Subject: Leg frame for walking trials

Hello,

We run a gait laboratory and need a passive knee-ankle-foot exoskeleton frame for the right leg. Volunteers will wear it over trousers, indoors, while we study how such a frame fits. Later we'll add our own drive at the knee, so please leave a clear passage at least 25 mm across through the knee's centre. We'll also bolt sensors along the thigh and shin with M5 screws. We expect to need 20 frames a year.

Our volunteers measure 380 to 405 mm from ankle to knee, 430 to 540 mm round the thigh and 330 to 410 mm round the calf. They wear their own shoes, with soles up to 105 mm wide. The right foot may be raised by 6 mm at most. Their legs must be able to pass each other.

The frame must not stop a leg before the leg stops itself. Knees bend to 140 degrees, and some bend back 15 degrees past straight. Ankles move 40 degrees toes up and 50 degrees toes down. Seen from the front, thigh and shin can be up to 12 degrees out of line, either way.

The frame won't carry body weight, but people grab it and lean on it. It must take 15 N m at the knee and at the ankle at the ends of travel. With the shoe held down, it must take 100 N sideways at mid-thigh or mid-calf. The whole frame should weigh no more than 1.3 kg.

A volunteer must be able to get out alone, without tools. Our staff must be able to set the length and tighten everything from the outer side while the frame is worn.

Your small prototype workshop would build it. Moulds and press tools are out of the question, and each frame will be fitted by hand.

Regards,
Head of the gait laboratory

# The design

**A frame on one side of the leg**

The frame carries only itself and whatever a hand does to it. That sounds light until I look at the sideways push. 100 N at mid-thigh, with the shoe held, acts about 530 mm above the ankle, so the ankle sees 53 N m across flat parts. The 15 N m fore and aft is mild by comparison.

Uprights on both sides would share that push. But the three links of one side already weigh about 0.54 kg, and a second set would run where the other leg passes. I put all the structure on the outer side. Between the legs there are only straps and a low band along the shoe, whose top edge is 29.5 mm above the floor.

From the floor up, the chain is a stirrup round the shoe, an ankle pivot, two overlapping shank links, a small sideways hinge, a knee plate, the knee bearing and a thigh link. The sideways hinge is there because of the 12 degrees. The thigh cuff sits 136.5 mm above the knee, so a rigid frame would push it 28 mm off the leg. The hinge gives 15 degrees each way.

**The sideways push picks the steel**

The lower shank link is 7 mm thick and 32 mm wide, with a 10 mm slot and two rows of 5.3 mm holes. The customer's M5 screws go in these holes, every 11 mm. At the first holes, 28 mm above the ankle, 11.4 mm of width is left. Its section modulus is 11.4 × 7² / 6 = 93 mm³, and the moment is 100 N × 502 mm, which gives 540 MPa. In S355 the link would yield at 66 N, or have to be 8.7 mm thick. I use 450 HB wear plate, which yields at 1,200 MPa, for the links and the stirrup. At 5 mm the rims of the link's first holes would yield from about 65 N. At 7 mm they hold to about 65 × (7/5)² = 127 N. The stirrup's neck, 21 × 6 mm, comes to about 440 MPa. At 4 mm the stop's slot in it would yield from about 60 N, and at 6 mm it holds to about 60 × (6/4)² = 135 N, if the stop's weld doesn't soften it.

This plate is sold flat and hard. Laser cutting suits it, and no tooling is needed for 20 frames. It doesn't fold tightly, so the 3 mm sole strip has bends of 9 mm inside radius. The stirrup's rear arms are rolled to a 32 mm radius. With 1.5 mm of rubber under it, the sole strip raises the foot 4.5 mm. It is 40 mm wide, because its outer bend lies about 640 mm below the push. With 40 × 3² / 6 = 60 mm³ the bend sees 1,070 MPa even if the heel strip takes no share. At 28 mm wide it would see 1,520. The seams are TIG welded, and the axle hole is reamed afterwards.

**Setting the length**

Round telescopic tubes would stand further off the leg and give no flat face for sensors. Two slotted plates clamped over each other do the job. The calf cuff's two M6 bolts are also the clamp. Steel bushes carry the clamp force past the plastic and key the cuff and both links in the slots. From the nominal 398 mm the shank sets 25 mm shorter, which leaves 3 mm below the round plate, or 12 mm longer, which leaves 1 mm in the slots. A screw in one of three tapped holes limits how far the upper link can slide down, except below 385 mm, where no hole is left for it and the clamp alone holds. The screw's own end is the stop. A nut would sit on the leg's side and have to be held there when the stop is moved.

The bolts are carriage bolts. Their square necks sit in a steel plate inside the cuff, so staff can turn the lock nuts from outside.

**A knee with an open centre**

The passage rules out a pin through the knee. A thin 6807 bearing, 35 × 47 × 7 mm, runs on a hollow hub with a 30 mm bore. The hub's wall is 2.5 mm, or 1.5 mm under the circlip groove. A 6806 with the same wall would leave exactly 25 mm, with nothing over for a sleeve.

The bearing sits in the thigh link's eye, between a printed ring and a steel retainer held by seven screws. Behind it come a spacer, the pressed-on knee plate and the circlip. The spacer's seat is faced, because raw plate varies too much to set a circlip's fit.

A block welded into the thigh link runs in a notch of the knee plate. It allows 155 degrees of flexion and 25 degrees past the straight leg. The 25 are 15 for knees that bend back, 7 for the thickest thigh, which tilts the link, and 3 to spare. At 15 N m the block takes 15,000 / 27.5 = 545 N.

The knee plate is screwed to a round plate that carries the hinge lugs. Screws in clearance holes would let this lap shift, so two 4 mm dowels, 18 mm apart, take the moment. The 110 N at the cuff that makes 15 N m at the knee makes up to 18 N m here: 18,000 / 18 = 1,000 N each, or 80 MPa in shear. Their holes are reamed through both plates together, and the plates stay a marked pair. At the hinge the lugs' centres are 19 mm apart and the moment reaches 22 N m, so each bronze bush takes about 1,160 N.

**An ankle that doesn't wobble**

Play at the ankle is multiplied up the leg. The link turns on a bronze cup, between the cup's flange and a bronze thrust ring. A sunk M6 screw clamps cup, ring and stirrup to a turned axle. The cup's journal is 6.6 mm long and the link's eye is faced to 6.5 mm, so two machined sizes set the side play and raw sheet doesn't enter into it. The stop block sits 10 to 13 mm below the axis and takes 15,000 / 11.5 = 1,300 N. Its 6 × 3 mm tenon then sees about 280 MPa. It allows 45 degrees toes up and 55 toes down.

**What touches the wearer**

A closed shell would fit one girth. Each cuff covers the outer side and the front, and a strap closes the rest. The cuffs are PETG, printed solid and standing on edge, so that the layers run round the leg in line with the bending. Foam lines them. A padded ring above the ankle keeps the ankle bone off the joint, and a printed cap covers the circlip and the stop's notch at the knee. Four hook-and-loop closures, at thigh, calf, ankle and instep, let the wearer out.

There is no wiring. The open hub is left for the later drive.

**Building and servicing it**

The stirrup is welded first, then fitted with axle, thrust ring, lower link, cup and screw. The upper link gets its hinge and is bolted to the lower one together with the calf cuff. The knee is built up on the thigh link, pushed onto the dowels and screwed down. Cap, joint pads, liners and straps come last. The pads hide the cap's screws and the axle screw, so servicing either joint means peeling off foam and gluing on new.

**Verdict against the brief**

- Knee passage: met, 30 mm against 25 through hub, cap and pad.
- M5 fixing: met, except behind the cuffs and the ankle guide ring and, at short settings, where the shank links overlap.
- Ankle to knee: met, 373 to 410 mm against 380 to 405. The clamp's grip below 385 is to be tested.
- Girths: the straps are laid out for 415 to 555 mm and 320 to 425 mm; to be tested on wearers, over trousers.
- Shoe: met, 112 mm between the sides against 105. Foot raised 4.5 mm against 6: met with the shoe centred. The strip is flat for 103 mm, so the edges of the widest soles touch its bends. Pushed against the inner side, a 105 mm sole has its edge lifted to 7.3 mm: missed, until that side gets a 2 mm pad, which isn't in the model yet.
- Room for the other leg: low band and straps only; to be tested in walking.
- Joint travel: met at both ends for knee (155 and 25 degrees against 140 and 15) and ankle (45 and 55 against 40 and 50). The side hinge has 15 degrees against 12; to be tested, since thick or thin legs tilt the links and use up some of the 3 to spare.
- 15 N m at knee and ankle: to be tested. The one-sided cuff also twists the thigh link; I estimate 650 MPa at one hole's rim, against 1,200.
- 100 N at mid-calf: to be tested at the stirrup's welds, where the heat softens the hard plate. The lower link sees 250 MPa and the stirrup's neck 230, which both bear. The sole strip's outer bend sees 37,000 / 60 = 620, beside its weld.
- 100 N at mid-thigh: not shown; to be tested once the parts below are settled. By the sums above, the sole strip's outer bend is the first of the hard plates to yield, at 100 × 1,200 / 1,070 = 112 N, then the rims of the lower link's first holes at about 127 N and the stop's slot in the stirrup at about 135 N. The margin is small, and the stirrup's welds are softer than the plate. One of them joins the outer arm to the sole strip in that very bend: if its heat takes the strip's yield below 1,070 MPa, the bend gives way before 100 N. The stop's plug weld sits in the neck's slot, which needs 1,200 × 100 / 135 = 890 MPa. Sample welds must show both yields, or strip and neck must grow wider. The S355 knee plate has (31 − 9) × 4² / 6 = 59 mm³ at its screw holes and sees 17,600 / 59 = 300 MPa. The peaks at the rims pass its 355, so it must be thicker.
- Mass: missed. I estimate 1.69 kg against 1.3, before any thicker parts. The sideways push needs this steel, so I ask the laboratory: would 1.8 kg do?
- Release without tools: met, all four closures open by hand.
- Setting and tightening from outside: met for the cuffs' nuts, of which the calf cuff's also clamp the length, and for the length stop. Missed for the screws of the guide ring, the ankle's axle, the knee ring and the knee cap. These screws are tightened at the bench, and I ask the laboratory whether they may stay on the leg's side.

The flat links are springy sideways. On an empty frame I expect 100 N to move the thigh cuff by roughly 140 mm: some 40 each from the lower link, the stirrup and the sole strip, and 20 from the rest. The side hinge first swings it some 50 mm to its stop. Plate thicker still would bend less, but would add to a mass that is already over. The brief gives no limit, so I ask the laboratory for one. The ankle has no sideways axis. Its axis is fixed 123 mm above the floor, so thin-soled shoes put the wearer's ankle below it. Whether the stirrup needs a height setting stays open until wearers have tried it. The frame follows a knee that bends back and doesn't protect it.

I won't release the frame until these changes are made, it has passed its 15 N m and 100 N tests and the laboratory has answered my three questions.

design.py (build123d, millimetres) builds the pieces and their assembly, and ends with product, the parts list, where each made piece names the folder of its shop programs. Its other words: bodies: what moves as one, the first standing still; joins: how the copies of a body hold; joints: a tree, each at 0 in the pose drawn; holds_by: the pair that keeps a setting, or hand, or load; stops: copies that meet at the end of a range; cables: drawn only; order: each copy with the way it comes from, and how far; show: about six seconds of the product at work; stands: false if it is held, hung or bolted down; mounted: what a wall, door or bench holds; in_place: wound, tied or threaded where it sits; yearly: how many are made in a year; spec: the ratings, loads, sizes and flows of such a product; tolerances: datums, sizes and fits that matter, by piece. Part 1 of 2:

FILE: design.py
"""Passive knee-ankle-foot exoskeleton for the outer side of the right leg.

X points forward, Y toward the wearer's leg, Z up. Plates are drawn flat, with their Z away from the leg.
"""

import math

from build123d import *


# Axes and pose
ANKLE_HEIGHT = 123
HINGE_Z = 333  # ankle to side hinge
KNEE_Z = 398  # ankle to knee
SHANK_LEAN = 4  # forward of upright
THIGH_LEAN = 12  # on a straight leg the thigh link stands this far forward of the shank links
FLEXION = 155  # from the straight leg: past a deep squat, so that the wearer's weight doesn't land on the stop
EXTENSION = 25  # likewise: 7 for the thickest thigh, 15 for a knee that bends back, and 3 to spare
TOES_UP, TOES_DOWN = 45, 55  # likewise past the wearer's own range
SIDE_TILT = 15

# Stock
THICK, PLATE, SOLE_T, SHEET = 5, 4, 3, 2
LOWER_T, STIRRUP_T = 7, 6  # the lower shank link and the stirrup's outer side take the most of a sideways push
WEBBING, HOOK, LOOP = 1.5, 1.6, 1.4
FOAM, THICK_FOAM, TREAD = 4, 8, 1.5
LEAD_IN = 0.3
BEND_R = 6
PITCH, ROW_HOLE = 11, 5.3
M3_CLEAR, M4_CLEAR, M5_CLEAR, M6_CLEAR = 3.4, 4.5, 5.5, 6.6
FACED = 0.5  # taken off raw plate where its thickness sets a fit
SEAT_GRIP = 0.01  # the bearing's seat is M7
STOP_PLAY, STOP_CORNER = 0.5, 0.5  # radial room round the stops
TENON_PLAY, TENON_SINK = 0.2, 1  # a tenon ends this far inside its plate, and a plug weld fills the rest
TENON_RELIEF = 1  # radius at the corners of the slot in the stirrup's neck

# Layers along Y; the outer face of the lower shank link is 0
RUNNING_GAP = 1
HINGE_Y, LUG_D = -1.9, 11
DISC_Y = HINGE_Y + LUG_D / 2  # outer face of the round plate
RETAINER_Y = DISC_Y - PLATE - RUNNING_GAP  # inner face of the retainer
THIGH_Y = RETAINER_Y - SHEET  # inner face of the thigh link

# Thigh link
THIGH_W, THIGH_TOP, THIGH_ROWS, THIGH_SLOT_W = 30, 166, 20, 10
THIGH_HOLES, THIGH_FIRST_HOLE = 10, 45
THIGH_SLOT = (36.5, 157.5)
THIGH_EYE, THIGH_BLEND = 63, 25

# Knee
KNEE_BORE, KNEE_SEAT, KNEE_WIDTH = 35, 47, 7  # bearing 6807-2RS
KNEE_INNER_LAND, KNEE_OUTER_LAND = 38.5, 44.4  # shoulders that touch one ring only
RING_D, RING_LIP = 64, 3.4
RING_T = KNEE_WIDTH - PLATE + RING_LIP
RING_HOLES, RING_CIRCLE, RING_HOLE, RING_HOLE_MOUTH, RING_PHASE = 14, 53, 2.1, 3.2, 5
RING_SCREW, RING_SCREW_L, RING_SCREW_HEAD, RING_SCREW_CLEAR = 2.5, 12, 5, 2.7
RETAINER_D = 62
HUB_FLANGE, HUB_FLANGE_T, HUB_STEP, HUB_BORE, HUB_CHAMFER, HUB_LEAD_IN = 43, 4, 0.5, 30, 0.8, 0.5
HUB_JOURNAL = KNEE_BORE + 0.01  # k5
SPACER_L, KNEE_SPACER_BORE, SPACER_SEAT = SHEET + RUNNING_GAP + FACED, KNEE_BORE + 0.1, KNEE_INNER_LAND + 1
CLIP_GROOVE, CLIP_SLOT, CLIP_T, CLIP_EDGE = 33, 1.6, 1.5, 3  # DIN 471 35 x 1.5
HUB_GRIP = KNEE_WIDTH + SPACER_L + PLATE - FACED
HUB_L = HUB_GRIP + CLIP_SLOT + CLIP_EDGE
KNEE_PLATE_D, KNEE_PLATE_BORE = 59, HUB_JOURNAL - 0.05  # pressed on the hub
TONGUE_W, TONGUE_L = 31, 48

# Stop blocks: place round the axis, inner radius, radial depth, width, reach from their plate, width of the tenon, thickness of their plate
KNEE_STOP = dict(angle=RING_PHASE + 3 * 360 / RING_HOLES, r=25.5, depth=PLATE, width=10, reach=6, tenon=7, plate=PLATE)
ANKLE_STOP = dict(angle=270, r=10, depth=SOLE_T, width=8, reach=5.8, tenon=6, plate=STIRRUP_T)

# Round plate and side hinge
DISC_D, DISC_Z = 42, 341
DISC_SCREW, DISC_SCREW_SPAN, DISC_SCREW_Z = 4, 20, 355
DISC_TAIL_W, DISC_TAIL_TOP = 28, 375  # runs up behind the knee plate's tongue
DOWEL_D, DOWEL_SPAN, DOWEL_Z = 4, 18, 370  # two ISO 2338 pins carry the knee's moment across the lap
KNEE_PAD_BOTTOM = 324
KNUCKLE_L, KNUCKLE_D, KNUCKLE_FOOT, KNUCKLE_CHEEK, KNUCKLE_HEEL, KNUCKLE_BLEND = 13, 10, 6, 16, 7, 2.6
LUG_TENON, LUG_HOLE = 9, 7
HINGE_HOLE, HINGE_PIN, HINGE_PLAY = 5, 5.02, 0.2  # the pin is tight in the knuckle and runs in the lugs' bushes
HINGE_BUSH = (KNUCKLE_D, 0.8, LUG_HOLE + 0.04, PLATE, 5.1)  # flange and sleeve, each with its length, and bore
LUG_X = KNUCKLE_L / 2 + HINGE_PLAY + HINGE_BUSH[1]
PIN_HEAD, PIN_HEAD_T, PIN_TAIL = 7.5, 1.2, 1.2
PIN_GROOVE, PIN_GROOVE_W, E_CLIP_T = 3.2, 0.7, 0.6  # DIN 6799 3.2
PIN_GRIP = 2 * (LUG_X + PLATE + HINGE_PLAY)
PIN_L = PIN_GRIP + PIN_GROOVE_W + PIN_TAIL

# The knee cap, on the leg's side, shuts in the stop's track, the circlip and the hub's end, and backs the whole pad
CAP_T, CAP_SKIRT, CAP_PLAY, CAP_EDGE = 6.6, 1.5, 0.4, 0.8
CAP_CLIP_ROOM, CAP_TONGUE_ROOM, CAP_TAIL_ROOM = 45, TONGUE_W + 3, DISC_TAIL_W + 1.6
CAP_SCREW, CAP_SCREW_L, CAP_SCREW_HEAD, CAP_SCREW_CIRCLE, CAP_SCREW_ANGLES = 3, 10, 6.72, 52, (-40, 15)  # ISO 10642

# Shank links, measured from the ankle. With the calf bolts eased and the length stop moved or taken out, the shank sets 25 shorter to 12 longer
SHANK_W, SHANK_ROWS, SHANK_SLOT_W, SHANK_CORNER = 32, 21, 10, 11
SLOT_PAST = 6  # a slot runs this far past its first and last holes
LOWER_HOLES, LOWER_FIRST_HOLES, LOWER_TOP = 11, (28, 164), 292
UPPER_HOLES, UPPER_FIRST_HOLE, UPPER_BOTTOM = 7, 241, 221
UPPER_SHOULDER, UPPER_NECK, UPPER_CORNER = 310, 322, 14
STOP_HOLES = [(-SHANK_ROWS / 2, UPPER_FIRST_HOLE + k * PITCH) for k in (4, 5, 6)]  # tapped, for the length stop
LENGTH_STOP = STOP_HOLES[1]
STUD, STUD_AT, STUD_BRIDGE, BRIDGE_CORNER = 5, (-3, 35), 10, THICK / 2

# Ankle: the link turns on a bronze cup, between that cup's flange and a bronze thrust ring.
# The cup is clamped on the ring, so only its turned journal and the link's faced eye set the side play: 0.05 to 0.15
ANKLE_EYE, ANKLE_BLEND = 36, 30
EYE_HOLE, EYE_HOLE_SPAN = 3, 30
EYE_T, EYE_FACE_D, EYE_FACE_TOP = LOWER_T - FACED, 50, 17.5  # the eye is faced on the leg's side, to 0.03
BOSS_D, BOSS_T, BOSS_CHAMFER = 29, 4, 0.8
BOSS_RECESS, BOSS_RECESS_DEPTH = 19, 1
ANKLE_BORE, ANKLE_SEAT = 10, 15  # H7: for the axle in stirrup and cup, for the cup in the link
AXLE_D, CUP_D = ANKLE_BORE - 0.02, ANKLE_SEAT - 0.04
ANKLE_SPACER_L, ANKLE_SPACER_BORE, ANKLE_PLAY = SHEET, ANKLE_BORE + 0.3, 0.1
CUP_FLANGE, CUP_FLANGE_T, CUP_DEPTH = 33, 4.5, 6
CUP_L = EYE_T + ANKLE_PLAY  # turned to 0.02
AXLE_L = STIRRUP_T + ANKLE_SPACER_L + CUP_DEPTH - 0.7  # ends short on the thinnest plates too, so that the screw clamps cup, ring and stirrup
AXLE_SCREW, AXLE_SCREW_L, AXLE_SCREW_HEAD = 6, 12, 13.44  # ISO 10642
AXLE_CORE, AXLE_TAP, AXLE_DRILL = 5, 8.3, 9.8

# Stirrup, measured from the ankle
NECK_W, NECK_TOP_W, NECK_END, NECK_BLEND, SHOULDER = 21, 28, -32, 15, (15, -39)
ARM_DEPTH, FRONT_ARM_Z, REAR_ARM_Z, ARM_FRONT = 19, -103, -99.5, 116
ARM_NOSE = ARM_DEPTH / 2 - 0.5
ARM_ROOT, ARM_SWEEP = 29, 55
ARCH_TOP, ARCH_R, ARCH_FOOT, ARCH_SWEEP = -72, 9, 35, 60
EYELET_D, EYELET_Z = 16, -55
SHOE_ROOM = 112  # between the sides, for soles up to 108 wide
OUTER_Y = -ANKLE_SPACER_L  # face of the outer side toward the shoe
INNER_Y = OUTER_Y + SHOE_ROOM  # face of the inner side toward the shoe
HEEL_R = 32
OUTER_HEEL = (35, 35, 90)  # how far behind the ankle the rear arm starts to curve, its angle, its flat length
INNER_HEEL = (0, 35, 87)  # the same, with the length of its straight end
HEEL_X, HEEL_STRIP_W, HEEL_LAP = -76, 15, 16
SOLE_W, SOLE_LEG, SOLE_R = 40, 17, 3 * SOLE_T  # quenched plate folds no tighter
SOLE_GAP = 0.5  # the arms' lower edges sit in the strip's bends, and the welds fill this gap to its legs
INSTEP_X, INSTEP_Z, INSTEP_LEAN, INSTEP_W = 96, -102, 9, 30
STRAP_SLOT_W, TAPE_SLOT_W, STRAP_SLOT_PLAY = 4, 5, 2  # for plain webbing, and for webbing with its tapes or round the stirrup's outer side

# Cuffs cover the outer side and the front of the leg; the straps close the inner side and the back, so no rigid wall sets the leg's width.
# Front, outer corner radius, then place, radius and angle of the inner curve, rear end, height, bolting pad and its floor, cut corner, start of the liner,
# and the back of the strap
THIGH_CUFF = dict(front=50, near_r=33, far_y=82, far_r=75, sweep=30, near_end=-13, height=60, pad=12, floor=7, corner=11, liner=-8, back=-85)
CALF_CUFF = dict(front=37, near_r=23, far_y=62, far_r=60, sweep=35, near_end=-15, height=64, pad=11.5, floor=6, corner=4, liner=-14, back=-72)
CUFF_ROOT, CUFF_WALL, CUFF_CORNER = 6, 4, 6  # the wall thins from the outer corner to the inner curve
CUFF_SLOT_X, CUFF_BAR = 2, 14  # past the inner curve: the strap's slot, and the bar that it pulls on
CUFF_END = CUFF_SLOT_X + TAPE_SLOT_W + CUFF_BAR
THIGH_CUFF_Z, THIGH_BOLT_SPAN = 136.5, 32
CALF_CUFF_Z, CALF_BOLT_Z, CALF_BOLT_SPAN = 259, 256.5, 22
THIGH_KEY_L = PLATE - 0.5  # bosses that key the thigh cuff in the link's slot
# Carriage bolts DIN 603: thread, pitch, length, threaded length, head and its height, depth of the square neck
THIGH_BOLT = (5, 0.8, 25, 16, 13, 3, 3.5)
CALF_BOLT = (6, 1, 35, 18, 16, 3.5, 4)
SQUARE_PLAY = 0.5
# Steel plates inside the cuffs hold the bolts' square necks and back the plastic: rear edge, front edge, height, corner radius
THIGH_PLATE = (-7.5, 15, 47, 4)
CALF_PLATE = (-18, 13, 48, 4)
CALF_SLOT_X = -14  # rear edge of the slot in which the calf strap hangs
# Bushes take the calf bolts' clamp past the plastic and key both links and the cuff: body and spigot, each with its length, and bore
BUSH_PLAY = 0.3
CALF_BUSH = (14.5, CALF_CUFF["floor"], SHANK_SLOT_W - BUSH_PLAY, LOWER_T + THICK - 1, M6_CLEAR)
NECK_ROOM = (8.8, 2.4)  # in the bush, for the end of the square neck
WIDE_M5, WIDE_M6 = (15, 5.3, 1), (20, 6.4, 1.5)  # washers: outside, bore, thickness
WASHER_M5, WASHER_M6 = (10, 5.3, 1), (12, 6.4, 1.6)
VENTS, VENT_D, VENT_PITCH, VENT_ANGLE = 3, 6, 20, 51
THIGH_LINER_H = 52

# Ring behind the lower shank link; with its pad it holds the leg, and so the ankle bone, off the joint
GUIDE_Z, GUIDE_BORE, GUIDE_T, GUIDE_KEY = 62, 43, 6, 2  # thickness and key
GUIDE_PAD_D = 66

# Straps
FOLD_R = 1.5 * WEBBING  # the tightest fold
RAIL_R = (PLATE + WEBBING) / 2  # round a rail of the thigh link
ARM_RAIL_R = (STIRRUP_T + WEBBING) / 2  # round a rail of the stirrup
PLY = WEBBING + 0.1  # from layer to layer at a seam
CLOSED = WEBBING + HOOK + LOOP  # from layer to layer at a closure
STRAP_TIP = 2
THIGH_STRAP_W, THIGH_TONGUE_W, THIGH_SEAM_ANGLE, THIGH_SEAM_L = 25, 16, 18, 39
CALF_STRAP_W, CALF_STRAP_R, CALF_SEAM_ANGLE = 38, 40, 80
ANKLE_STRAP_W, ANKLE_STRAP_Z, ANKLE_STRAP_TILT = 30, 66, 12
ANKLE_TURN_R, ANKLE_LEG_Y, ANKLE_LEG_R, ANKLE_END_X = 9, 50, 37, -20
INSTEP_SEAM_ANGLE, INSTEP_SEAM_START, INSTEP_SEAM_L, INSTEP_R = 18, 13, 41, 33
INSTEP_INNER_R, INSTEP_RISE = 50, 8
# A hook tape at each strap's tip closes anywhere on a long loop tape: thighs of 415 to 555 round, calves of 320 to 425
HOOK_L, THIGH_LOOP_L, CALF_LOOP_L, INSTEP_LOOP_L, ANKLE_LOOP_L = 50, 380, 310, 205, 130
CUFF_TAIL_ANGLE, INSTEP_TAIL_ANGLE = 120, 75  # how far a tail lies back round the leg
FLAP = [(12, 41, 2), (6, 86, 10), (-6, 101, 20), (-47, 119, 2), (-43, 63, 8)]
THREAD = 0.8
THIGH_STITCHES = [(37, 11, 33, 5), (35, 1, 31, -4), (31, 5, 26, 2), (27, 2, 21, -2), (28, -4, 25, -5), (25, 6, 19, 3), (16, 7, 9, 7), (17, 1, 10, -3), (12, 3, 8, -1), (9, 3, 4, -4)]
CALF_STITCHES, CALF_STITCH_ANGLE = [(0, 13, 0, 10), (0, -10, 0, -13)], 25
INSTEP_STITCHES = [(28, -12, 37, -8), (33, -4, 35, 3), (27, -9, 28, -1), (24, -3, 26, 4), (20, 0, 23, 8), (16, -8, 17, 1), (12, -4, 13, 4), (8, 10, 18, 12)]

ABOVE = (Align.CENTER, Align.CENTER, Align.MIN)
BELOW = (Align.CENTER, Align.CENTER, Align.MAX)


def polar(r, angle, about=(0, 0)):
    return about[0] + r * math.cos(math.radians(angle)), about[1] + r * math.sin(math.radians(angle))


def elbow(a, b, c, r):
    """The circle (x, y, r) that rounds corner b of the path a, b, c; r is negative in a right turn."""
    u, v = (Vector(*b[:2]) - Vector(*a[:2])).normalized(), (Vector(*c[:2]) - Vector(*b[:2])).normalized()
    turn = math.atan2(u.cross(v).Z, u.dot(v))
    r = math.copysign(r, turn)
    centre = Vector(*b[:2]) - u * r * math.tan(turn / 2) + Vector(-u.Y, u.X) * r
    return centre.X, centre.Y, r


def course(points, r):
    """An open path through points, its corners rounded by r, as a list of circles."""
    return [(*points[0], 0), *(elbow(*points[k - 1 : k + 2], r) for k in range(1, len(points) - 1)), (*points[-1], 0)]


def straights(circles, left=0):
    """The straight runs of a band laid round the circles, moved to its left."""
    runs = []
    for (x0, y0, r0), (x1, y1, r1) in zip(circles, circles[1:]):
        heading = math.atan2(y1 - y0, x1 - x0) - math.asin((r1 - r0) / math.hypot(x1 - x0, y1 - y0))
        normal = Vector(-math.sin(heading), math.cos(heading))
        runs.append((Vector(x0, y0) - normal * (r0 - left), Vector(x1, y1) - normal * (r1 - left)))
    return runs


def line(runs):
    """Straight runs, joined up by arcs."""
    with BuildLine() as path:
        for start, end in runs:
            Line(start, end)
        for (start, end), (onward, _) in zip(runs, runs[1:]):
            TangentArc(end, onward, tangent=end - start)
    return path.wire()


def between(one, other):
    """The face between two paths of straight runs."""
    with BuildSketch() as face:
        with BuildLine():
            add([line(one), line(other)])
            Line(one[0][0], other[0][0])
            Line(one[-1][1], other[-1][1])
        make_face()
    return face.sketch


def band(circles, thickness):
    """The edge view of a strip laid round the circles."""
    return between(straights(circles, thickness / 2), straights(circles, -thickness / 2))


def rounded(corners):
    """A polygon of (x, y, radius) corners."""
    circles = [elbow(corners[k - 1], b, corners[(k + 1) % len(corners)], b[2]) for k, b in enumerate(corners)]
    runs = straights(circles + circles[:1])
    with BuildSketch() as face:
        with BuildLine():
            for (start, end), (onward, _) in zip(runs, runs[1:] + runs[:1]):
                Line(start, end)
                if (onward - end).length > 1e-6:
                    TangentArc(end, onward, tangent=end - start)
        make_face()
    return face.sketch


def slot(width, start, end):
    """An upright slot with round ends."""
    with BuildSketch() as face:
        with Locations((0, (start + end) / 2)):
            SlotOverall(end - start, width, rotation=90)
    return face.sketch


def rows(span, first, count):
    return [(x, first + k * PITCH) for x in (-span / 2, span / 2) for k in range(count)]


def stop_way(stop, start, end):
    """The arc that a stop block sweeps between two angles; its ends lie flat on the block's flanks."""
    half = stop["width"] / 2
    outside = math.hypot(stop["r"] + stop["depth"], half) + STOP_PLAY
    first, last = polar(half, start - 90), polar(half, end + 90)
    rim = [polar(2 * outside, start + (end - start) * k / 4) for k in range(1, 4)]
    with BuildSketch() as face:
        Polygon((0, 0), polar(half, start, first), polar(2 * outside, start, first), *rim, polar(2 * outside, end, last), polar(half, end, last), align=None)
        Circle(outside, mode=Mode.INTERSECT)
        Circle(stop["r"] - STOP_PLAY, mode=Mode.SUBTRACT)
        fillet(face.vertices(), STOP_CORNER)
    return face.sketch


def stop_slot(stop, width):
    """The slot through which that width of a stop block passes."""
    with BuildSketch() as face:
        with Locations(polar(stop["r"] + stop["depth"] / 2, stop["angle"])):
            Rectangle(stop["depth"] + TENON_PLAY, width + TENON_PLAY, rotation=stop["angle"])
    return face.sketch


def stop_blank(stop):
    """Its shoulders lie on y = 0, the tenon below."""
    with BuildSketch() as blank:
        Rectangle(stop["width"], stop["reach"], align=(Align.CENTER, Align.MIN))
        Rectangle(stop["tenon"], stop["plate"] - TENON_SINK, align=(Align.CENTER, Align.MAX))
    return blank.sketch


def circular(part, d, z):
    """The round edge of that diameter at that height."""
    return [e for e in part.edges().filter_by(GeomType.CIRCLE) if abs(2 * e.radius - d) < 0.005 and abs(e.arc_center.Z - z) < 0.005]


# Thigh and knee

RING_SCREWS = [polar(RING_CIRCLE / 2, RING_PHASE + k * 360 / RING_HOLES) for k in range(0, RING_HOLES, 2)]


def thigh_link_blank():
    with BuildSketch() as blank:
        Circle(THIGH_EYE / 2)
        add(slot(THIGH_W, -THIGH_W / 2, THIGH_TOP))
        fillet([v for v in blank.vertices() if 1 < v.Y < THIGH_EYE / 2], THIGH_BLEND)
        add(slot(THIGH_SLOT_W, *THIGH_SLOT), mode=Mode.SUBTRACT)
        with Locations(*rows(THIGH_ROWS, THIGH_FIRST_HOLE, THIGH_HOLES)):
            Circle(ROW_HOLE / 2, mode=Mode.SUBTRACT)
        add(stop_slot(KNEE_STOP, KNEE_STOP["tenon"]), mode=Mode.SUBTRACT)
    return blank.sketch


def make_thigh_link():
    with BuildPart() as link:
        extrude(thigh_link_blank(), PLATE)
        Hole((KNEE_SEAT - SEAT_GRIP) / 2)  # seat of the 6807 bearing
        chamfer(circular(link, KNEE_SEAT - SEAT_GRIP, PLATE), LEAD_IN)
        with Locations(*RING_SCREWS):
            Hole(RING_SCREW_CLEAR / 2)
    return link.part


def make_knee_ring():
    with BuildPart() as ring:
        Cylinder(RING_D / 2, RING_T, align=ABOVE)
        Hole(KNEE_OUTER_LAND / 2)
        Cylinder(KNEE_SEAT / 2 + 0.1, RING_T - RING_LIP, align=ABOVE, mode=Mode.SUBTRACT)  # pilots on the bearing
        chamfer(circular(ring, RING_D, RING_T) + circular(ring, KNEE_SEAT + 0.2, 0), 0.4)
        with Locations((0, 0, RING_T)):
            with PolarLocations(RING_CIRCLE / 2, RING_HOLES, start_angle=RING_PHASE):
                CounterSinkHole(RING_HOLE / 2, RING_HOLE_MOUTH / 2)
    return ring.part


def retainer_blank():
    with BuildSketch() as blank:
        Circle(RETAINER_D / 2)
        Circle(KNEE_OUTER_LAND / 2, mode=Mode.SUBTRACT)
        with Locations(polar(KNEE_STOP["r"] - STOP_PLAY, KNEE_STOP["angle"])):  # passes over the stop, and so fits one way only
            RectangleRounded(RETAINER_D / 2, KNEE_STOP["width"] + 2 * STOP_PLAY, STOP_CORNER, rotation=KNEE_STOP["angle"], align=(Align.MIN, Align.CENTER), mode=Mode.SUBTRACT)
    return blank.sketch


def make_knee_retainer():
    with BuildPart() as retainer:
        extrude(retainer_blank(), SHEET)
        with Locations(Plane.XY.rotated((180, 0, 0))):
            with Locations(*((x, -y) for x, y in RING_SCREWS)):
                CounterSinkHole(RING_SCREW_CLEAR / 2, RING_SCREW_HEAD / 2, counter_sink_angle=90)
    return retainer.part


def make_knee_stop():  # tenoned and welded into the thigh link
    with BuildPart() as stop:
        extrude(stop_blank(KNEE_STOP), KNEE_STOP["depth"])
    return stop.part


def make_knee_hub():
    """Its shoulder lies on z = 0, the flange below and the journal above."""
    with BuildPart() as hub:
        Cylinder(HUB_JOURNAL / 2, HUB_L, align=ABOVE)  # journal for the 6807 bearing
        Cylinder(KNEE_INNER_LAND / 2, HUB_STEP, align=BELOW)
        with Locations((0, 0, -HUB_STEP)):
            Cylinder(HUB_FLANGE / 2, HUB_FLANGE_T, align=BELOW)
        Hole(HUB_BORE / 2)
        with BuildSketch(Plane.XY.offset(HUB_GRIP)):  # circlip groove
            Circle(KNEE_BORE)
            Circle(CLIP_GROOVE / 2, mode=Mode.SUBTRACT)
        extrude(amount=CLIP_SLOT, mode=Mode.SUBTRACT)
        face = -HUB_STEP - HUB_FLANGE_T
        chamfer(circular(hub, HUB_FLANGE, face) + circular(hub, HUB_BORE, face), HUB_CHAMFER)
        chamfer(circular(hub, HUB_JOURNAL, HUB_L) + circular(hub, HUB_BORE, HUB_L), HUB_LEAD_IN)
    return hub.part


def sleeve(outside, bore, length):
    with BuildPart() as part:
        Cylinder(outside / 2, length, align=ABOVE)
        Hole(bore / 2)
        chamfer(circular(part, bore, length) + circular(part, bore, 0), LEAD_IN)
    return part.part


def make_knee_spacer():
    return sleeve(KNEE_INNER_LAND, KNEE_SPACER_BORE, SPACER_L)


def knee_plate_blank():
    with BuildSketch() as blank:
        Circle(KNEE_PLATE_D / 2)
        RectangleRounded(TONGUE_W, TONGUE_L, 5, align=(Align.CENTER, Align.MAX))
        fillet([v for v in blank.vertices() if -KNEE_PLATE_D / 2 < v.Y < -1], 5)
        straight = KNEE_STOP["angle"] - THIGH_LEAN
        add(stop_way(KNEE_STOP, straight - EXTENSION, straight + FLEXION), mode=Mode.SUBTRACT)  # its ends stop extension and flexion
        with Locations((0, DISC_SCREW_Z - KNEE_Z)):
            with GridLocations(DISC_SCREW_SPAN, 0, 2, 1):
                Circle(M4_CLEAR / 2, mode=Mode.SUBTRACT)
    return blank.sketch


def dowels(z):
    """The two dowels, from a centre at that height."""
    return [(x, DOWEL_Z - z) for x in (-DOWEL_SPAN / 2, DOWEL_SPAN / 2)]


CAP_SCREWS = [polar(CAP_SCREW_CIRCLE / 2, angle) for angle in CAP_SCREW_ANGLES]


def make_knee_plate():
    with BuildPart() as plate:
        extrude(knee_plate_blank(), PLATE)
        Hole(KNEE_PLATE_BORE / 2)
        with Locations((0, 0, PLATE)):
            Hole(SPACER_SEAT / 2, FACED)  # faced, so that circlip and cap fit whatever the plate's thickness
        chamfer(circular(plate, KNEE_PLATE_BORE, PLATE - FACED), LEAD_IN)
        with Locations(*CAP_SCREWS):
            Hole(CAP_SCREW / 2)  # tapped M3
        with Locations(*dowels(KNEE_Z)):
            Hole(DOWEL_D / 2)  # reamed together with the round plate
        chamfer(circular(plate, DOWEL_D, 0), LEAD_IN)
    return plate.part


def make_knee_cap():
    """Its seat on the knee plate is z = 0, the pad's face below and the skirt above. It is open in the middle, like the hub."""
    with BuildPart() as cap:
        Cylinder(RING_D / 2, CAP_T, align=BELOW)
        with BuildSketch():  # the skirt runs round the plate's rim and the stop, and is open for the tongue
            Circle(RING_D / 2)
            Circle(RING_D / 2 - CAP_SKIRT, mode=Mode.SUBTRACT)
            Rectangle(CAP_TONGUE_ROOM, RING_D, align=(Align.CENTER, Align.MAX), mode=Mode.SUBTRACT)
        extrude(amount=PLATE)
        Hole(HUB_BORE / 2)
        Cylinder((KNEE_BORE + CAP_PLAY) / 2, HUB_L - HUB_GRIP + CAP_PLAY, align=BELOW, mode=Mode.SUBTRACT)  # pilots on the hub's end
        with BuildSketch():  # room for the circlip
            Circle(CAP_CLIP_ROOM / 2)
            Rectangle(CAP_TAIL_ROOM, RING_D, align=(Align.CENTER, Align.MAX))
        extrude(amount=-CLIP_SLOT - CAP_PLAY, mode=Mode.SUBTRACT)
        chamfer(circular(cap, KNEE_BORE + CAP_PLAY, -CLIP_SLOT - CAP_PLAY), LEAD_IN)
        chamfer(circular(cap, RING_D, -CAP_T), CAP_EDGE)
        with BuildSketch():  # room for the round plate's tail
            with Locations((0, DISC_TAIL_TOP - KNEE_Z + 2 * CAP_PLAY)):
                RectangleRounded(CAP_TAIL_ROOM, RING_D / 2, 4, align=(Align.CENTER, Align.MAX))
        extrude(amount=-PLATE - CAP_PLAY, mode=Mode.SUBTRACT)
        with Locations(Plane.XY.offset(-CAP_T).rotated((180, 0, 0))):
            with Locations(*((x, -y) for x, y in CAP_SCREWS)):
                CounterSinkHole(M3_CLEAR / 2, CAP_SCREW_HEAD / 2, counter_sink_angle=90)
    return cap.part


# Side hinge

DISC_SCREWS = [(x, DISC_SCREW_Z - DISC_Z) for x in (-DISC_SCREW_SPAN / 2, DISC_SCREW_SPAN / 2)]


def round_plate_blank():
    with BuildSketch() as blank:
        Circle(DISC_D / 2)
        RectangleRounded(DISC_TAIL_W, DISC_TAIL_TOP - DISC_Z, 4, align=(Align.CENTER, Align.MIN))
        fillet([v for v in blank.vertices() if DISC_D / 4 < v.Y < DISC_D / 2], 2)
        with Locations((0, HINGE_Z - DISC_Z)):  # slots for the lugs' tenons
            with GridLocations(2 * LUG_X + PLATE, 0, 2, 1):
                Rectangle(PLATE + TENON_PLAY, LUG_TENON + TENON_PLAY, mode=Mode.SUBTRACT)
    return blank.sketch


def make_round_plate():
    with BuildPart() as plate:
        extrude(round_plate_blank(), PLATE)
        with Locations(*DISC_SCREWS):
            Hole(DISC_SCREW / 2)  # tapped M4
        with Locations(*dowels(DISC_Z)):
            Hole(DOWEL_D / 2)  # reamed together with the knee plate
        chamfer(circular(plate, DOWEL_D, PLATE), LEAD_IN)
    return plate.part


def lug_blank():
    """Seen along the pin, with x toward the leg. The shoulders stand on the round plate."""
    with BuildSketch() as blank:
        Circle(LUG_D / 2)
        Rectangle(LUG_D / 2, LUG_D, align=(Align.MIN, Align.CENTER))
        Rectangle(LUG_D / 2 + PLATE - TENON_SINK, LUG_TENON, align=(Align.MIN, Align.CENTER))
    return blank.sketch


def make_hinge_lug():
    with BuildPart() as lug:
        extrude(lug_blank(), PLATE)
        Hole(LUG_HOLE / 2)  # reamed in line after welding
    return lug.part


KNUCKLE_STEP = -THICK - HINGE_Y  # where the link's outer face lies


def knuckle_outline():
    """Seen along the pin, with x toward the leg. The heel meets the round plate at full tilt."""
    tilt = math.radians(SIDE_TILT)
    heel = [((LUG_D / 2 - z * math.sin(tilt)) / math.cos(tilt), z) for z in (2, KNUCKLE_HEEL)]
    with BuildSketch() as outline:
        Circle(KNUCKLE_D / 2)
        Polygon((0, 0), polar(KNUCKLE_D / 2, 0), *heel, (0, KNUCKLE_HEEL), polar(KNUCKLE_D / 2, 140), align=None)
        with Locations((-HINGE_Y, 0)):
            Rectangle(KNUCKLE_D / 2 - HINGE_Y, KNUCKLE_CHEEK, align=(Align.MAX, Align.MAX))
        fillet([v for v in outline.vertices() if -KNUCKLE_D / 2 < v.Y < -1], KNUCKLE_BLEND)
    return outline.sketch


def make_hinge_knuckle():
    with BuildPart() as knuckle:
        extrude(knuckle_outline(), KNUCKLE_L)
        with Locations((KNUCKLE_STEP, -KNUCKLE_FOOT)):  # the link's neck butts in this rebate, and the cheek laps it down to where it widens
            Box(KNUCKLE_D, KNUCKLE_CHEEK, KNUCKLE_L, align=(Align.MIN, Align.MAX, Align.MIN), mode=Mode.SUBTRACT)
        Hole(HINGE_HOLE / 2)  # reamed after welding
    return knuckle.part


def make_hinge_pin():
    with BuildPart() as pin:
        Cylinder(HINGE_PIN / 2, PIN_L, align=ABOVE)
        Cylinder(PIN_HEAD / 2, PIN_HEAD_T, align=BELOW)
        with BuildSketch(Plane.XY.offset(PIN_GRIP)):  # groove for the E-clip
            Circle(HINGE_PIN)
            Circle(PIN_GROOVE / 2, mode=Mode.SUBTRACT)
        extrude(amount=PIN_GROOVE_W, mode=Mode.SUBTRACT)
        chamfer(circular(pin, HINGE_PIN, PIN_L), LEAD_IN)
    return pin.part


def washer(outside, bore, thickness):
    with BuildPart() as part:
        Cylinder(outside / 2, thickness, align=ABOVE)
        Hole(bore / 2)
    return part.part


def bush(body, body_l, spigot, spigot_l, bore):
    """Its shoulder lies on z = 0, the body below and the spigot above."""
    with BuildPart() as part:
        Cylinder(body / 2, body_l, align=BELOW)
        Cylinder(spigot / 2, spigot_l, align=ABOVE)
        Hole(bore / 2)
        chamfer(circular(part, spigot, spigot_l), LEAD_IN)
    return part.part


def make_hinge_bush():  # its flange is the knuckle's thrust face
    return bush(*HINGE_BUSH)


# Shank


def upper_link_blank():
    top = HINGE_Z - KNUCKLE_FOOT
    half = [(SHANK_W / 2, UPPER_BOTTOM, UPPER_CORNER), (SHANK_W / 2, UPPER_SHOULDER, 12), (KNUCKLE_L / 2, UPPER_NECK, 12), (KNUCKLE_L / 2, top, 0)]
    with BuildSketch() as blank:
        add(rounded(half + [(-x, y, r) for x, y, r in half[::-1]]))
        add(slot(SHANK_SLOT_W, UPPER_FIRST_HOLE - SLOT_PAST, UPPER_FIRST_HOLE + (UPPER_HOLES - 1) * PITCH + SLOT_PAST), mode=Mode.SUBTRACT)
        with Locations(*(hole for hole in rows(SHANK_ROWS, UPPER_FIRST_HOLE, UPPER_HOLES) if hole not in STOP_HOLES)):
            Circle(ROW_HOLE / 2, mode=Mode.SUBTRACT)
    return blank.sketch


def make_upper_shank_link():
    with BuildPart() as link:
        extrude(upper_link_blank(), THICK)
        with Locations(*STOP_HOLES):
            Hole(STUD / 2)  # tapped M5
    return link.part


def lower_link_blank():
    with BuildSketch() as blank:
        Circle(ANKLE_EYE / 2)
        add(rounded([(SHANK_W / 2, 0, 0), (SHANK_W / 2, LOWER_TOP, SHANK_CORNER), (-SHANK_W / 2, LOWER_TOP, SHANK_CORNER), (-SHANK_W / 2, 0, 0)]))
        fillet([v for v in blank.vertices() if 1 < v.Y < ANKLE_EYE / 2], ANKLE_BLEND)
        for first in LOWER_FIRST_HOLES:
            add(slot(SHANK_SLOT_W, first - SLOT_PAST, first + (LOWER_HOLES - 1) * PITCH + SLOT_PAST), mode=Mode.SUBTRACT)
            with Locations(*rows(SHANK_ROWS, first, LOWER_HOLES)):
                Circle(ROW_HOLE / 2, mode=Mode.SUBTRACT)
        with Locations((0, STUD_AT[1])):  # a bridge across the slot takes the guide ring's screw
            Rectangle(SHANK_SLOT_W, STUD_BRIDGE)
        fillet(blank.vertices().sort_by_distance((0, STUD_AT[1]))[:4], BRIDGE_CORNER)
        level = ANKLE_STOP["angle"]
        add(stop_way(ANKLE_STOP, level - TOES_DOWN, level + TOES_UP), mode=Mode.SUBTRACT)  # its ends stop the ankle
    return blank.sketch


EYE_HOLES = [(-EYE_HOLE_SPAN / 2, 0), (EYE_HOLE_SPAN / 2, 0)]


def make_lower_shank_link():
    with BuildPart() as link:
        extrude(lower_link_blank(), LOWER_T)
        with Locations((0, EYE_FACE_TOP - EYE_FACE_D / 2)):  # thrust face for the cup's flange
            Cylinder(EYE_FACE_D / 2, FACED, align=ABOVE, mode=Mode.SUBTRACT)
        Hole(ANKLE_SEAT / 2)  # bored, runs on the cup
        chamfer(circular(link, ANKLE_SEAT, FACED), LEAD_IN)
        with Locations(*EYE_HOLES):
            Hole(EYE_HOLE / 2)
        with Locations(STUD_AT):
            Hole(STUD / 2)  # tapped M5
    return link.part


GUIDE_STUD = (STUD_AT[0], STUD_AT[1] - GUIDE_Z)


def make_guide_ring():
    with BuildPart() as ring:
        with BuildSketch():
            Circle(RING_D / 2)
            Circle(GUIDE_BORE / 2, mode=Mode.SUBTRACT)
        extrude(amount=GUIDE_T)
        with BuildSketch(Plane.XY.offset(GUIDE_T)):  # the strap's channel
            with Locations((0, ANKLE_STRAP_Z - GUIDE_Z)):
                Rectangle(2 * RING_D, ANKLE_STRAP_W + 1, rotation=-ANKLE_STRAP_TILT)
        extrude(amount=-WEBBING - 0.3, mode=Mode.SUBTRACT)
        with BuildSketch(Plane.XY.offset(GUIDE_T)):  # key in the link's slot
            with Locations((0, (RING_D + GUIDE_BORE) / 4)):
                RectangleRounded(SHANK_SLOT_W - 0.4, 8, 2)
        extrude(amount=GUIDE_KEY)
        with Locations(GUIDE_STUD):
            Hole(M5_CLEAR / 2)
    return ring.part


def guide_pad_blank():
    with BuildSketch() as blank:
        Circle(GUIDE_PAD_D / 2)
        with Locations(GUIDE_STUD):  # room for the screw's head
            with Locations((0, -6)):
                SlotOverall(24, 12, rotation=90, mode=Mode.SUBTRACT)
    return blank.sketch


def make_guide_pad():
    with BuildPart() as pad:
        extrude(guide_pad_blank(), THICK_FOAM)
    return pad.part


def knee_pad_blank():
    with BuildSketch() as blank:
        add(slot(DISC_TAIL_W, KNEE_PAD_BOTTOM - DISC_Z, KNEE_Z - DISC_Z))
        with Locations((0, KNEE_Z - DISC_Z)):  # it ends at the knee cap
            Circle(RING_D / 2 + CAP_PLAY, mode=Mode.SUBTRACT)
    return blank.sketch


def make_knee_pad():
    with BuildPart() as pad:
        extrude(knee_pad_blank(), FOAM)
    return pad.part


def hub_pad_blank():
    with BuildSketch() as blank:
        Circle(RING_D / 2 - CAP_EDGE)
        Circle(HUB_BORE / 2, mode=Mode.SUBTRACT)
    return blank.sketch


def make_hub_pad():  # covers the knee cap's whole face
    with BuildPart() as pad:
        extrude(hub_pad_blank(), THICK_FOAM)
    return pad.part


def make_ankle_pad():  # covers the cup and its sunk screw
    with BuildPart() as pad:
        Cylinder(CUP_FLANGE / 2, FOAM, align=ABOVE)
    return pad.part


# Ankle


def make_ankle_cup():
    """The flange's thrust face lies on z = 0; the journal above it caps the axle."""
    with BuildPart() as cup:
        add(bush(CUP_FLANGE, CUP_FLANGE_T, CUP_D, CUP_L, M6_CLEAR))
        with Locations((0, 0, CUP_L)):
            Hole(ANKLE_BORE / 2, CUP_DEPTH)
        with Locations(Plane.XY.offset(-CUP_FLANGE_T).rotated((180, 0, 0))):
            CounterSinkHole(M6_CLEAR / 2, AXLE_SCREW_HEAD / 2, counter_sink_angle=90)
        chamfer(circular(cup, ANKLE_BORE, CUP_L), LEAD_IN)
        chamfer(circular(cup, CUP_FLANGE, -CUP_FLANGE_T), BOSS_CHAMFER)
    return cup.part


def make_ankle_boss():
    """The black head lies below z = 0, the axle above."""
    with BuildPart() as boss:
        Cylinder(BOSS_D / 2, BOSS_T, align=BELOW)
        Cylinder(AXLE_D / 2, AXLE_L, align=ABOVE)  # pilots in stirrup, thrust ring and cup
        with Locations((0, 0, -BOSS_T)):
            Cylinder(BOSS_RECESS / 2, BOSS_RECESS_DEPTH, align=ABOVE, mode=Mode.SUBTRACT)
        chamfer(circular(boss, BOSS_D, -BOSS_T), BOSS_CHAMFER)
        chamfer(circular(boss, AXLE_D, AXLE_L), LEAD_IN)
        with Locations((0, 0, AXLE_L)):
            Hole(AXLE_SCREW / 2, AXLE_TAP)  # tapped M6
            Hole(AXLE_CORE / 2, AXLE_DRILL)
    return boss.part


def make_ankle_stop():  # tenoned and welded into the stirrup
    with BuildPart() as stop:
        extrude(stop_blank(ANKLE_STOP), ANKLE_STOP["depth"])
    return stop.part


def ankle_spacer_blank():
    with BuildSketch() as blank:
        Circle(BOSS_D / 2)
        RectangleRounded(NECK_W, ANKLE_EYE / 2, 3, align=(Align.CENTER, Align.MAX))  # backs the link's rim below the stop
        Circle(ANKLE_SPACER_BORE / 2, mode=Mode.SUBTRACT)
        add(stop_slot(ANKLE_STOP, ANKLE_STOP["width"]), mode=Mode.SUBTRACT)
    return blank.sketch


def make_ankle_spacer():  # the thrust ring, clocked by the stop and clamped under the cup
    with BuildPart() as spacer:
        extrude(ankle_spacer_blank(), ANKLE_SPACER_L)
    return spacer.part


# Stirrup


def stirrup_blank():
    """An inverted Y that hangs from the ankle."""

    def half(length, middle):
        low, high = middle - ARM_DEPTH / 2, middle + ARM_DEPTH / 2
        arm = [(ARCH_FOOT, low, ARCH_SWEEP), (length, low, ARM_NOSE), (length, high, ARM_NOSE), (ARM_ROOT, high, ARM_SWEEP)]
        return [*arm, (*SHOULDER, 15), (NECK_W / 2, NECK_END, 8), (NECK_TOP_W / 2, 0, 0)]

    with BuildSketch() as blank:
        add(rounded([(0, ARCH_TOP, ARCH_R), *half(ARM_FRONT, FRONT_ARM_Z), *((-x, y, r) for x, y, r in half(OUTER_HEEL[2], REAR_ARM_Z)[::-1])]))
        Circle(BOSS_D / 2)
        fillet([v for v in blank.vertices() if -BOSS_D / 2 < v.Y < -1], NECK_BLEND)
        with Locations((0, EYELET_Z)):
            Circle(EYELET_D / 2, mode=Mode.SUBTRACT)
        with Locations((INSTEP_X, INSTEP_Z)):
            RectangleRounded(INSTEP_W + STRAP_SLOT_PLAY, TAPE_SLOT_W, 1, rotation=-INSTEP_LEAN, mode=Mode.SUBTRACT)
        add(stop_slot(ANKLE_STOP, ANKLE_STOP["tenon"]), mode=Mode.SUBTRACT)
        with Locations(polar(ANKLE_STOP["r"] + ANKLE_STOP["depth"] / 2, ANKLE_STOP["angle"])):  # its reliefs run along the neck and take none of its width
            with GridLocations(ANKLE_STOP["tenon"] + TENON_PLAY - 2 * TENON_RELIEF, ANKLE_STOP["depth"] + TENON_PLAY, 2, 2):
                Circle(TENON_RELIEF, mode=Mode.SUBTRACT)
    return blank.sketch


def rear_arm(blank, start, angle):
    """What lies behind x = -start, rolled through angle; a positive angle curves it toward +z."""
    r = HEEL_R + STIRRUP_T / 2
    length = r * math.radians(abs(angle))
    centre = Pos(-start, 0, STIRRUP_T / 2 + math.copysign(r, angle))

    def rolled(share):
        return centre * Rot(0, angle * share, 0) * centre.inverse()

    with BuildPart() as arm:
        for share in (0, 0.25, 0.5, 0.75, 1):
            x = -start - length * share
            low, high = sorted(v.Y for v in blank.face().intersect(Edge.make_line((x, -ANKLE_HEIGHT), (x, 0))).vertices())
            with BuildSketch(Plane(rolled(share) * Plane.YZ.offset(-start).location)):
                with Locations((low, 0)):
                    Rectangle(high - low, STIRRUP_T, align=(Align.MIN, Align.MIN))
        loft()
        with BuildSketch(Plane(rolled(1) * Pos(length, 0))):
            add(blank)
            split(bisect_by=Plane.YZ.offset(-start - length), keep=Keep.BOTTOM)
        extrude(amount=STIRRUP_T)
    return arm.part


def make_outer_stirrup():
    start, angle, _ = OUTER_HEEL
    blank = stirrup_blank()
    with BuildPart() as side:
        extrude(blank, STIRRUP_T)
        split(bisect_by=Plane.YZ.offset(-start))
        add(rear_arm(blank, start, -angle))
        Hole(ANKLE_BORE / 2)  # reamed for the axle
        chamfer(circular(side, ANKLE_BORE, STIRRUP_T), LEAD_IN)
    return side.part


def inner_path():
    start, angle, end = INNER_HEEL
    curve = (-start, INNER_Y - HEEL_R, HEEL_R + SHEET / 2)
    return [(ARM_FRONT, INNER_Y + SHEET / 2, 0), curve, (*polar(end, 180 + angle, polar(curve[2], 90 + angle, curve)), 0)]


def make_inner_stirrup():  # a low band along the sole, well under the ankle bone
    with BuildPart() as side:
        extrude(band(inner_path(), SHEET), ARM_DEPTH / 2, both=True)
        fillet([e for e in side.edges() if abs(e.length - SHEET) < 0.005], ARM_NOSE)
        with BuildSketch(Plane.XZ.offset(-INNER_Y)):
            with Locations((INSTEP_X, INSTEP_Z - FRONT_ARM_Z)):
                RectangleRounded(INSTEP_W + STRAP_SLOT_PLAY, TAPE_SLOT_W, 1, rotation=-INSTEP_LEAN)
        extrude(amount=-SHEET, mode=Mode.SUBTRACT)
    return side.part


def heel_lap(heel, y, way):
    """Two points of the heel strip's middle line where it lies inside a rear arm: its end and its corner."""
    start, angle, _ = heel
    x0, y0 = polar(HEEL_R - SHEET / 2, -way * (90 + angle), (-start, y + way * HEEL_R))
    corner = (HEEL_X, y0 + way * (x0 - HEEL_X) * math.tan(math.radians(angle)))
    return [polar(HEEL_LAP, -way * angle, corner), corner]


HEEL_PATH = course(heel_lap(OUTER_HEEL, OUTER_Y, 1) + heel_lap(INNER_HEEL, INNER_Y, -1)[::-1], BEND_R + SHEET / 2)
SOLE_OUTER, SOLE_INNER, SOLE_Z = OUTER_Y - STIRRUP_T - SOLE_GAP - SOLE_T / 2, INNER_Y + SHEET + SOLE_GAP + SOLE_T / 2, TREAD + SOLE_T / 2
SOLE_PATH = course([(SOLE_OUTER, SOLE_LEG), (SOLE_OUTER, SOLE_Z), (SOLE_INNER, SOLE_Z), (SOLE_INNER, SOLE_LEG)], SOLE_R + SOLE_T / 2)


def strip(circles, thickness, width):
    with BuildPart() as part:
        extrude(band(circles, thickness), width / 2, both=True)
    return part.part


def make_heel_strip():
    return strip(HEEL_PATH, SHEET, HEEL_STRIP_W)


def make_sole_strip():  # the run under the shoe
    return strip(SOLE_PATH, SOLE_T, SOLE_W)


def tread_blank():
    with BuildSketch() as blank:
        RectangleRounded(SOLE_W, SOLE_INNER - SOLE_OUTER - SOLE_T - 2 * SOLE_R, 2)
    return blank.sketch


def make_sole_tread():  # soling rubber under the strip
    with BuildPart() as tread:
        extrude(tread_blank(), TREAD)
    return tread.part


# Cuffs; their face on the link is y = 0


def cuff_end(cuff):
    """The middle of the wall where the inner curve ends, with X on along the wall and Y toward the leg."""
    at = polar(cuff["far_r"] - CUFF_WALL / 2, cuff["sweep"], (cuff["front"] - cuff["far_r"], cuff["far_y"]))
    return Pos(*at) * Rot(0, 0, 90 + cuff["sweep"])


def cuff_path(cuff, start, pad, root, wall, end):
    """A line round the front of the leg; pad, root and wall say how far inside the shell's outer face it runs at the link, the outer corner and the inner curve."""
    near = (cuff["front"] - cuff["near_r"], pad + cuff["near_r"] - root, cuff["near_r"] - root)
    far = (cuff["front"] - cuff["far_r"], cuff["far_y"], cuff["far_r"] - wall)
    return [(start, pad, 0), near, far, (*polar(end, 90 + cuff["sweep"], polar(far[2], cuff["sweep"], far)), 0)]


def liner_path(cuff):
    return cuff_path(cuff, cuff["liner"], *(v + FOAM / 2 for v in (cuff["pad"], CUFF_ROOT, CUFF_WALL)), CUFF_SLOT_X)


def plate_outline(plate, play=0):
    rear, front, height, corner = plate
    with BuildSketch() as outline:
        with Locations(((rear + front) / 2, 0)):
            RectangleRounded(front - rear + 2 * play, height + 2 * play, corner + play)
    return outline.sketch

def cuff_shell(cuff, plate, z, strap_w):
    """The shell, with the pocket for its plate and the slot for its strap, both centred at height z."""
    outside = cuff_path(cuff, cuff["near_end"], 0, 0, 0, CUFF_END)
    inside = cuff_path(cuff, cuff["near_end"], cuff["pad"], CUFF_ROOT, CUFF_WALL, CUFF_END)
    with BuildPart() as shell:
        extrude(between(straights(outside), straights(inside)), cuff["height"] / 2, both=True)
        chamfer([e for e in shell.edges().filter_by(Axis.Y) if e.center().X < 0 and e.center().Z < 0], cuff["corner"])
        top = [e for e in shell.edges().filter_by(Axis.Y) if e.center().X < 0 and e.center().Z > 0]
        fillet(top + [e for e in shell.edges() if abs(e.length - CUFF_WALL) < 0.005], CUFF_CORNER)
        with BuildSketch(Plane.XZ.offset(-cuff["pad"])):  # the plate and the bolts' heads lie sunk under the liner
            with Locations((0, z)):
                add(plate_outline(plate, BUSH_PLAY))
        extrude(amount=cuff["pad"] - cuff["floor"], mode=Mode.SUBTRACT)
        with BuildSketch(Plane(cuff_end(cuff) * Pos(CUFF_SLOT_X, 0, z))):  # strap slot, round on the side of the bar
            Rectangle(TAPE_SLOT_W + CUFF_WALL / 2, 2 * CUFF_WALL, align=(Align.MIN, Align.CENTER))
            with Locations((TAPE_SLOT_W + CUFF_WALL / 2, 0)):
                Circle(CUFF_WALL / 2, mode=Mode.SUBTRACT)
        extrude(amount=(strap_w + STRAP_SLOT_PLAY) / 2, both=True, mode=Mode.SUBTRACT)
        with BuildSketch(Plane(cuff_end(cuff) * Pos(CUFF_END - CUFF_WALL / 2, 0))):  # the end is round, for the leg and the strap
            Rectangle(CUFF_WALL, 2 * CUFF_WALL, align=(Align.MIN, Align.CENTER))
            Circle(CUFF_WALL / 2, mode=Mode.SUBTRACT)
        extrude(amount=cuff["height"] / 2, both=True, mode=Mode.SUBTRACT)
    return shell.part


THIGH_BOLTS = (-THIGH_BOLT_SPAN / 2, THIGH_BOLT_SPAN / 2)
CALF_BOLTS = (-CALF_BOLT_SPAN / 2, CALF_BOLT_SPAN / 2)


def thigh_notch():
    """Room for the thigh strap's loop round the link's rear rail."""
    with BuildSketch() as notch:
        with Locations((THIGH_SLOT_W / 2, 0)):
            RectangleRounded(THIGH_W, THIGH_TONGUE_W + 1, 2, align=(Align.MAX, Align.CENTER))
    return notch.sketch


def squares(bolt, heights):
    """Holes for the square necks of two carriage bolts."""
    with BuildSketch() as holes:
        with Locations(*((0, z) for z in heights)):
            Rectangle(bolt[0] + SQUARE_PLAY, bolt[0] + SQUARE_PLAY)
    return holes.sketch


def make_thigh_cuff():
    with BuildPart() as cuff:
        add(cuff_shell(THIGH_CUFF, THIGH_PLATE, 0, THIGH_STRAP_W))
        with BuildSketch(Plane.XZ):  # keys in the link's slot
            with Locations(*((0, z) for z in THIGH_BOLTS)):
                Circle(THIGH_SLOT_W / 2 - 0.2)
        extrude(amount=THIGH_KEY_L)
        with BuildSketch(Plane.XZ):
            with Locations(*((0, z) for z in THIGH_BOLTS)):
                Circle(M5_CLEAR / 2)
        extrude(amount=THIGH_KEY_L, mode=Mode.SUBTRACT)
        with BuildSketch(Plane.XZ):
            add(thigh_notch())
            add(squares(THIGH_BOLT, THIGH_BOLTS))
        extrude(amount=-THIGH_CUFF["pad"], mode=Mode.SUBTRACT)
        r = THIGH_CUFF["near_r"]
        with BuildSketch(Plane((THIGH_CUFF["front"] - r, r, 0), x_dir=(0, 0, 1), z_dir=(*polar(1, VENT_ANGLE - 90), 0))):
            with GridLocations(VENT_PITCH, 0, VENTS, 1):
                Circle(VENT_D / 2)
        extrude(amount=r + 1, mode=Mode.SUBTRACT)
    return cuff.part


def make_calf_cuff():
    z = CALF_BOLT_Z - CALF_CUFF_Z
    with BuildPart() as cuff:
        add(cuff_shell(CALF_CUFF, CALF_PLATE, z, CALF_STRAP_W))
        with BuildSketch(Plane.XZ):  # holes for the bushes, and room for the strap's loop
            with Locations(*((0, z + bolt) for bolt in CALF_BOLTS)):
                Circle((CALF_BUSH[0] + BUSH_PLAY) / 2)
            with Locations((CALF_SLOT_X + STRAP_SLOT_W, z)):
                RectangleRounded(SHANK_W, CALF_STRAP_W + STRAP_SLOT_PLAY, 1, align=(Align.MAX, Align.CENTER))
        extrude(amount=-CALF_CUFF["pad"], mode=Mode.SUBTRACT)
    return cuff.part


def thigh_plate_blank():
    with BuildSketch() as blank:
        add(plate_outline(THIGH_PLATE))
        add(thigh_notch(), mode=Mode.SUBTRACT)
        add(squares(THIGH_BOLT, THIGH_BOLTS), mode=Mode.SUBTRACT)
    return blank.sketch


def make_thigh_plate():
    with BuildPart() as plate:
        extrude(thigh_plate_blank(), SHEET)
    return plate.part


def calf_plate_blank():
    with BuildSketch() as blank:
        add(plate_outline(CALF_PLATE))
        with Locations((CALF_SLOT_X, 0)):
            RectangleRounded(STRAP_SLOT_W, CALF_STRAP_W + STRAP_SLOT_PLAY, 1, align=(Align.MIN, Align.CENTER), mode=Mode.SUBTRACT)
        add(squares(CALF_BOLT, CALF_BOLTS), mode=Mode.SUBTRACT)
    return blank.sketch


def make_calf_plate():
    with BuildPart() as plate:
        extrude(calf_plate_blank(), SHEET)
    return plate.part


def make_calf_bush():
    with BuildPart() as part:
        add(bush(*CALF_BUSH))
        with Locations((0, 0, -CALF_BUSH[1])):
            Cylinder(NECK_ROOM[0] / 2, NECK_ROOM[1], align=ABOVE, mode=Mode.SUBTRACT)
    return part.part


def make_thigh_liner():
    return strip(liner_path(THIGH_CUFF), FOAM, THIGH_LINER_H)


def make_calf_liner():
    return strip(liner_path(CALF_CUFF), FOAM, CALF_CUFF["height"])


# Straps: the middle line of each, as circles that it runs round, from its fixed end to its tip


def tip(circle, angle, way):
    """A strap's end, just off a circle at that angle; way is 1 if it leaves anticlockwise."""
    return (*polar(STRAP_TIP, angle + 90 * way, polar(abs(circle[2]), angle, circle)), 0)


def closure(fold, heading, bar, thickness, rise, r, tail):
    """Round the leg's inner side with radius r, through a slot, and back over itself by the angle tail. The slot's bar runs from fold along heading."""
    turn = (thickness + WEBBING) / 2 + LOOP
    leg = polar(turn + r, heading + 90, polar(bar + rise, heading, fold))
    back = (*leg, r + CLOSED)
    return [(*leg, -r), (*fold, turn), (*polar(bar, heading, fold), turn), back, tip(back, heading - 90 + tail, 1)]


def cuff_closure(cuff):
    bar = CUFF_BAR - CUFF_WALL / 2
    fold = (cuff_end(cuff) * Pos(CUFF_END - bar, 0)).position
    leaves = (cuff_end(cuff) * Pos(CUFF_END + STRAP_TIP, (CUFF_WALL + WEBBING) / 2 + LOOP)).position
    r = (leaves.X - cuff["back"]) / (1 + math.cos(math.radians(cuff["sweep"])))
    return closure((fold.X, fold.Y), 90 + cuff["sweep"], bar, CUFF_WALL, STRAP_TIP, r, CUFF_TAIL_ANGLE)


def seam(corner, heading, length, run_in, left):
    """A sewn end: it lies against the strap's run from corner, on its left or right, and leads back to a fold on the line run_in."""
    a = math.radians(heading)
    start = polar(left * PLY, heading + 90, corner)
    (x0, y0), (x1, y1) = run_in
    along = ((x0 - start[0]) * (y1 - y0) - (y0 - start[1]) * (x1 - x0)) / (math.cos(a) * (y1 - y0) - math.sin(a) * (x1 - x0))
    return course([polar(length, heading, start), polar(along, heading, start), (x1, y1)], 10)[:2]


def thigh_strap_path():
    fold = (-THIGH_SLOT_W / 2, -PLATE / 2)
    corner, heading = THIGH_SEAM
    onward = polar(THIGH_SEAM_L, heading, corner)
    r = (onward[0] - THIGH_CUFF["back"]) / (1 - math.sin(math.radians(THIGH_SEAM_ANGLE)))
    return [
        *seam(corner, heading, THIGH_SEAM_L, [(corner[0], fold[1] + RAIL_R), (fold[0], fold[1] + RAIL_R)], -1),
        (*fold, -RAIL_R),
        elbow((fold[0], corner[1]), corner, onward, 10),
        (*polar(r, heading - 90, onward), -r),
        *cuff_closure(THIGH_CUFF),
    ]


def calf_strap_path():
    """Its fixed end is looped through the calf plate's slot and sewn back inside the first curve."""
    x, y = CALF_CURVE
    seated = math.sqrt((FOLD_R - WEBBING / 2) ** 2 - (SHEET / 2) ** 2)  # the fold bears on the slot's two edges
    fold, rear = (CALF_SLOT_X - seated, CALF_CUFF["floor"] + SHEET / 2), CALF_PLATE[0] - 1
    sewn, loop = y - CALF_STRAP_R + PLY, fold[1] + FOLD_R
    inside = (x, y, CALF_STRAP_R - PLY)
    step = course([(x, sewn), ((x + rear) / 2, sewn), (rear, loop), (fold[0], loop)], 2 * FOLD_R)[1:3]
    return [tip(inside, 270 - CALF_SEAM_ANGLE, -1), inside, *step, (*fold, -FOLD_R), (x, y, -CALF_STRAP_R), *cuff_closure(CALF_CUFF)]


def ankle_strap_path():
    """Round the leg, under the link's front rail, out through its slot, and back over the rear rail onto its own start."""
    under, over, start = LOWER_T + WEBBING / 2, -WEBBING / 2, CLOSED - WEBBING / 2
    rear, back = (-RING_D / 2, start + ANKLE_TURN_R), (-5, ANKLE_LEG_Y)
    return [
        (ANKLE_END_X, start, 0),
        (*rear, -ANKLE_TURN_R),
        (*back, -ANKLE_LEG_R),
        (3, ANKLE_LEG_Y, -ANKLE_LEG_R),
        (RING_D / 2, under + ANKLE_TURN_R, -ANKLE_TURN_R),
        *course([(SHANK_W, under), (2, under), (-2, over), (-SHANK_W, over)], FOLD_R)[1:3],
        (*rear, -ANKLE_TURN_R - CLOSED),
        (*back, -ANKLE_LEG_R - CLOSED),
    ]


def instep_strap_path():
    fold = (OUTER_Y - STIRRUP_T / 2, TAPE_SLOT_W / 2)
    corner, heading = INSTEP_SEAM
    onward = polar(INSTEP_SEAM_L, heading, corner)
    return [
        *seam(corner, heading, INSTEP_SEAM_L, [(fold[0] + ARM_RAIL_R, corner[1]), (fold[0] + ARM_RAIL_R, fold[1])], -1),
        (*fold, -ARM_RAIL_R),
        elbow((corner[0], fold[1]), corner, onward, 10),
        (*polar(INSTEP_R, heading - 90, onward), -INSTEP_R),
        *closure((INNER_Y + SHEET / 2, TAPE_SLOT_W / 2), 90, ARM_DEPTH / 2, SHEET, INSTEP_RISE, INSTEP_INNER_R, INSTEP_TAIL_ANGLE),
    ]


THIGH_SEAM = ((-THIGH_W / 2 - 2, -PLATE / 2 - RAIL_R), 180 - THIGH_SEAM_ANGLE)
INSTEP_SEAM = ((OUTER_Y - STIRRUP_T / 2 - ARM_RAIL_R, INSTEP_SEAM_START), 90 - INSTEP_SEAM_ANGLE)
CALF_CURVE = (CALF_CUFF["back"] + CALF_STRAP_R, CALF_CUFF["floor"] + SHEET / 2 - FOLD_R + CALF_STRAP_R)
CALF_SEAM = (polar(CALF_STRAP_R + LOOP, 270 - CALF_STITCH_ANGLE, CALF_CURVE), 180 - CALF_STITCH_ANGLE)
THIGH_STRAP_PATH = thigh_strap_path()
CALF_STRAP_PATH = calf_strap_path()
ANKLE_STRAP_PATH = ankle_strap_path()
INSTEP_STRAP_PATH = instep_strap_path()
THIGH_TAPER = (-26, -12)  # the strap narrows between these, to pass between the bolts
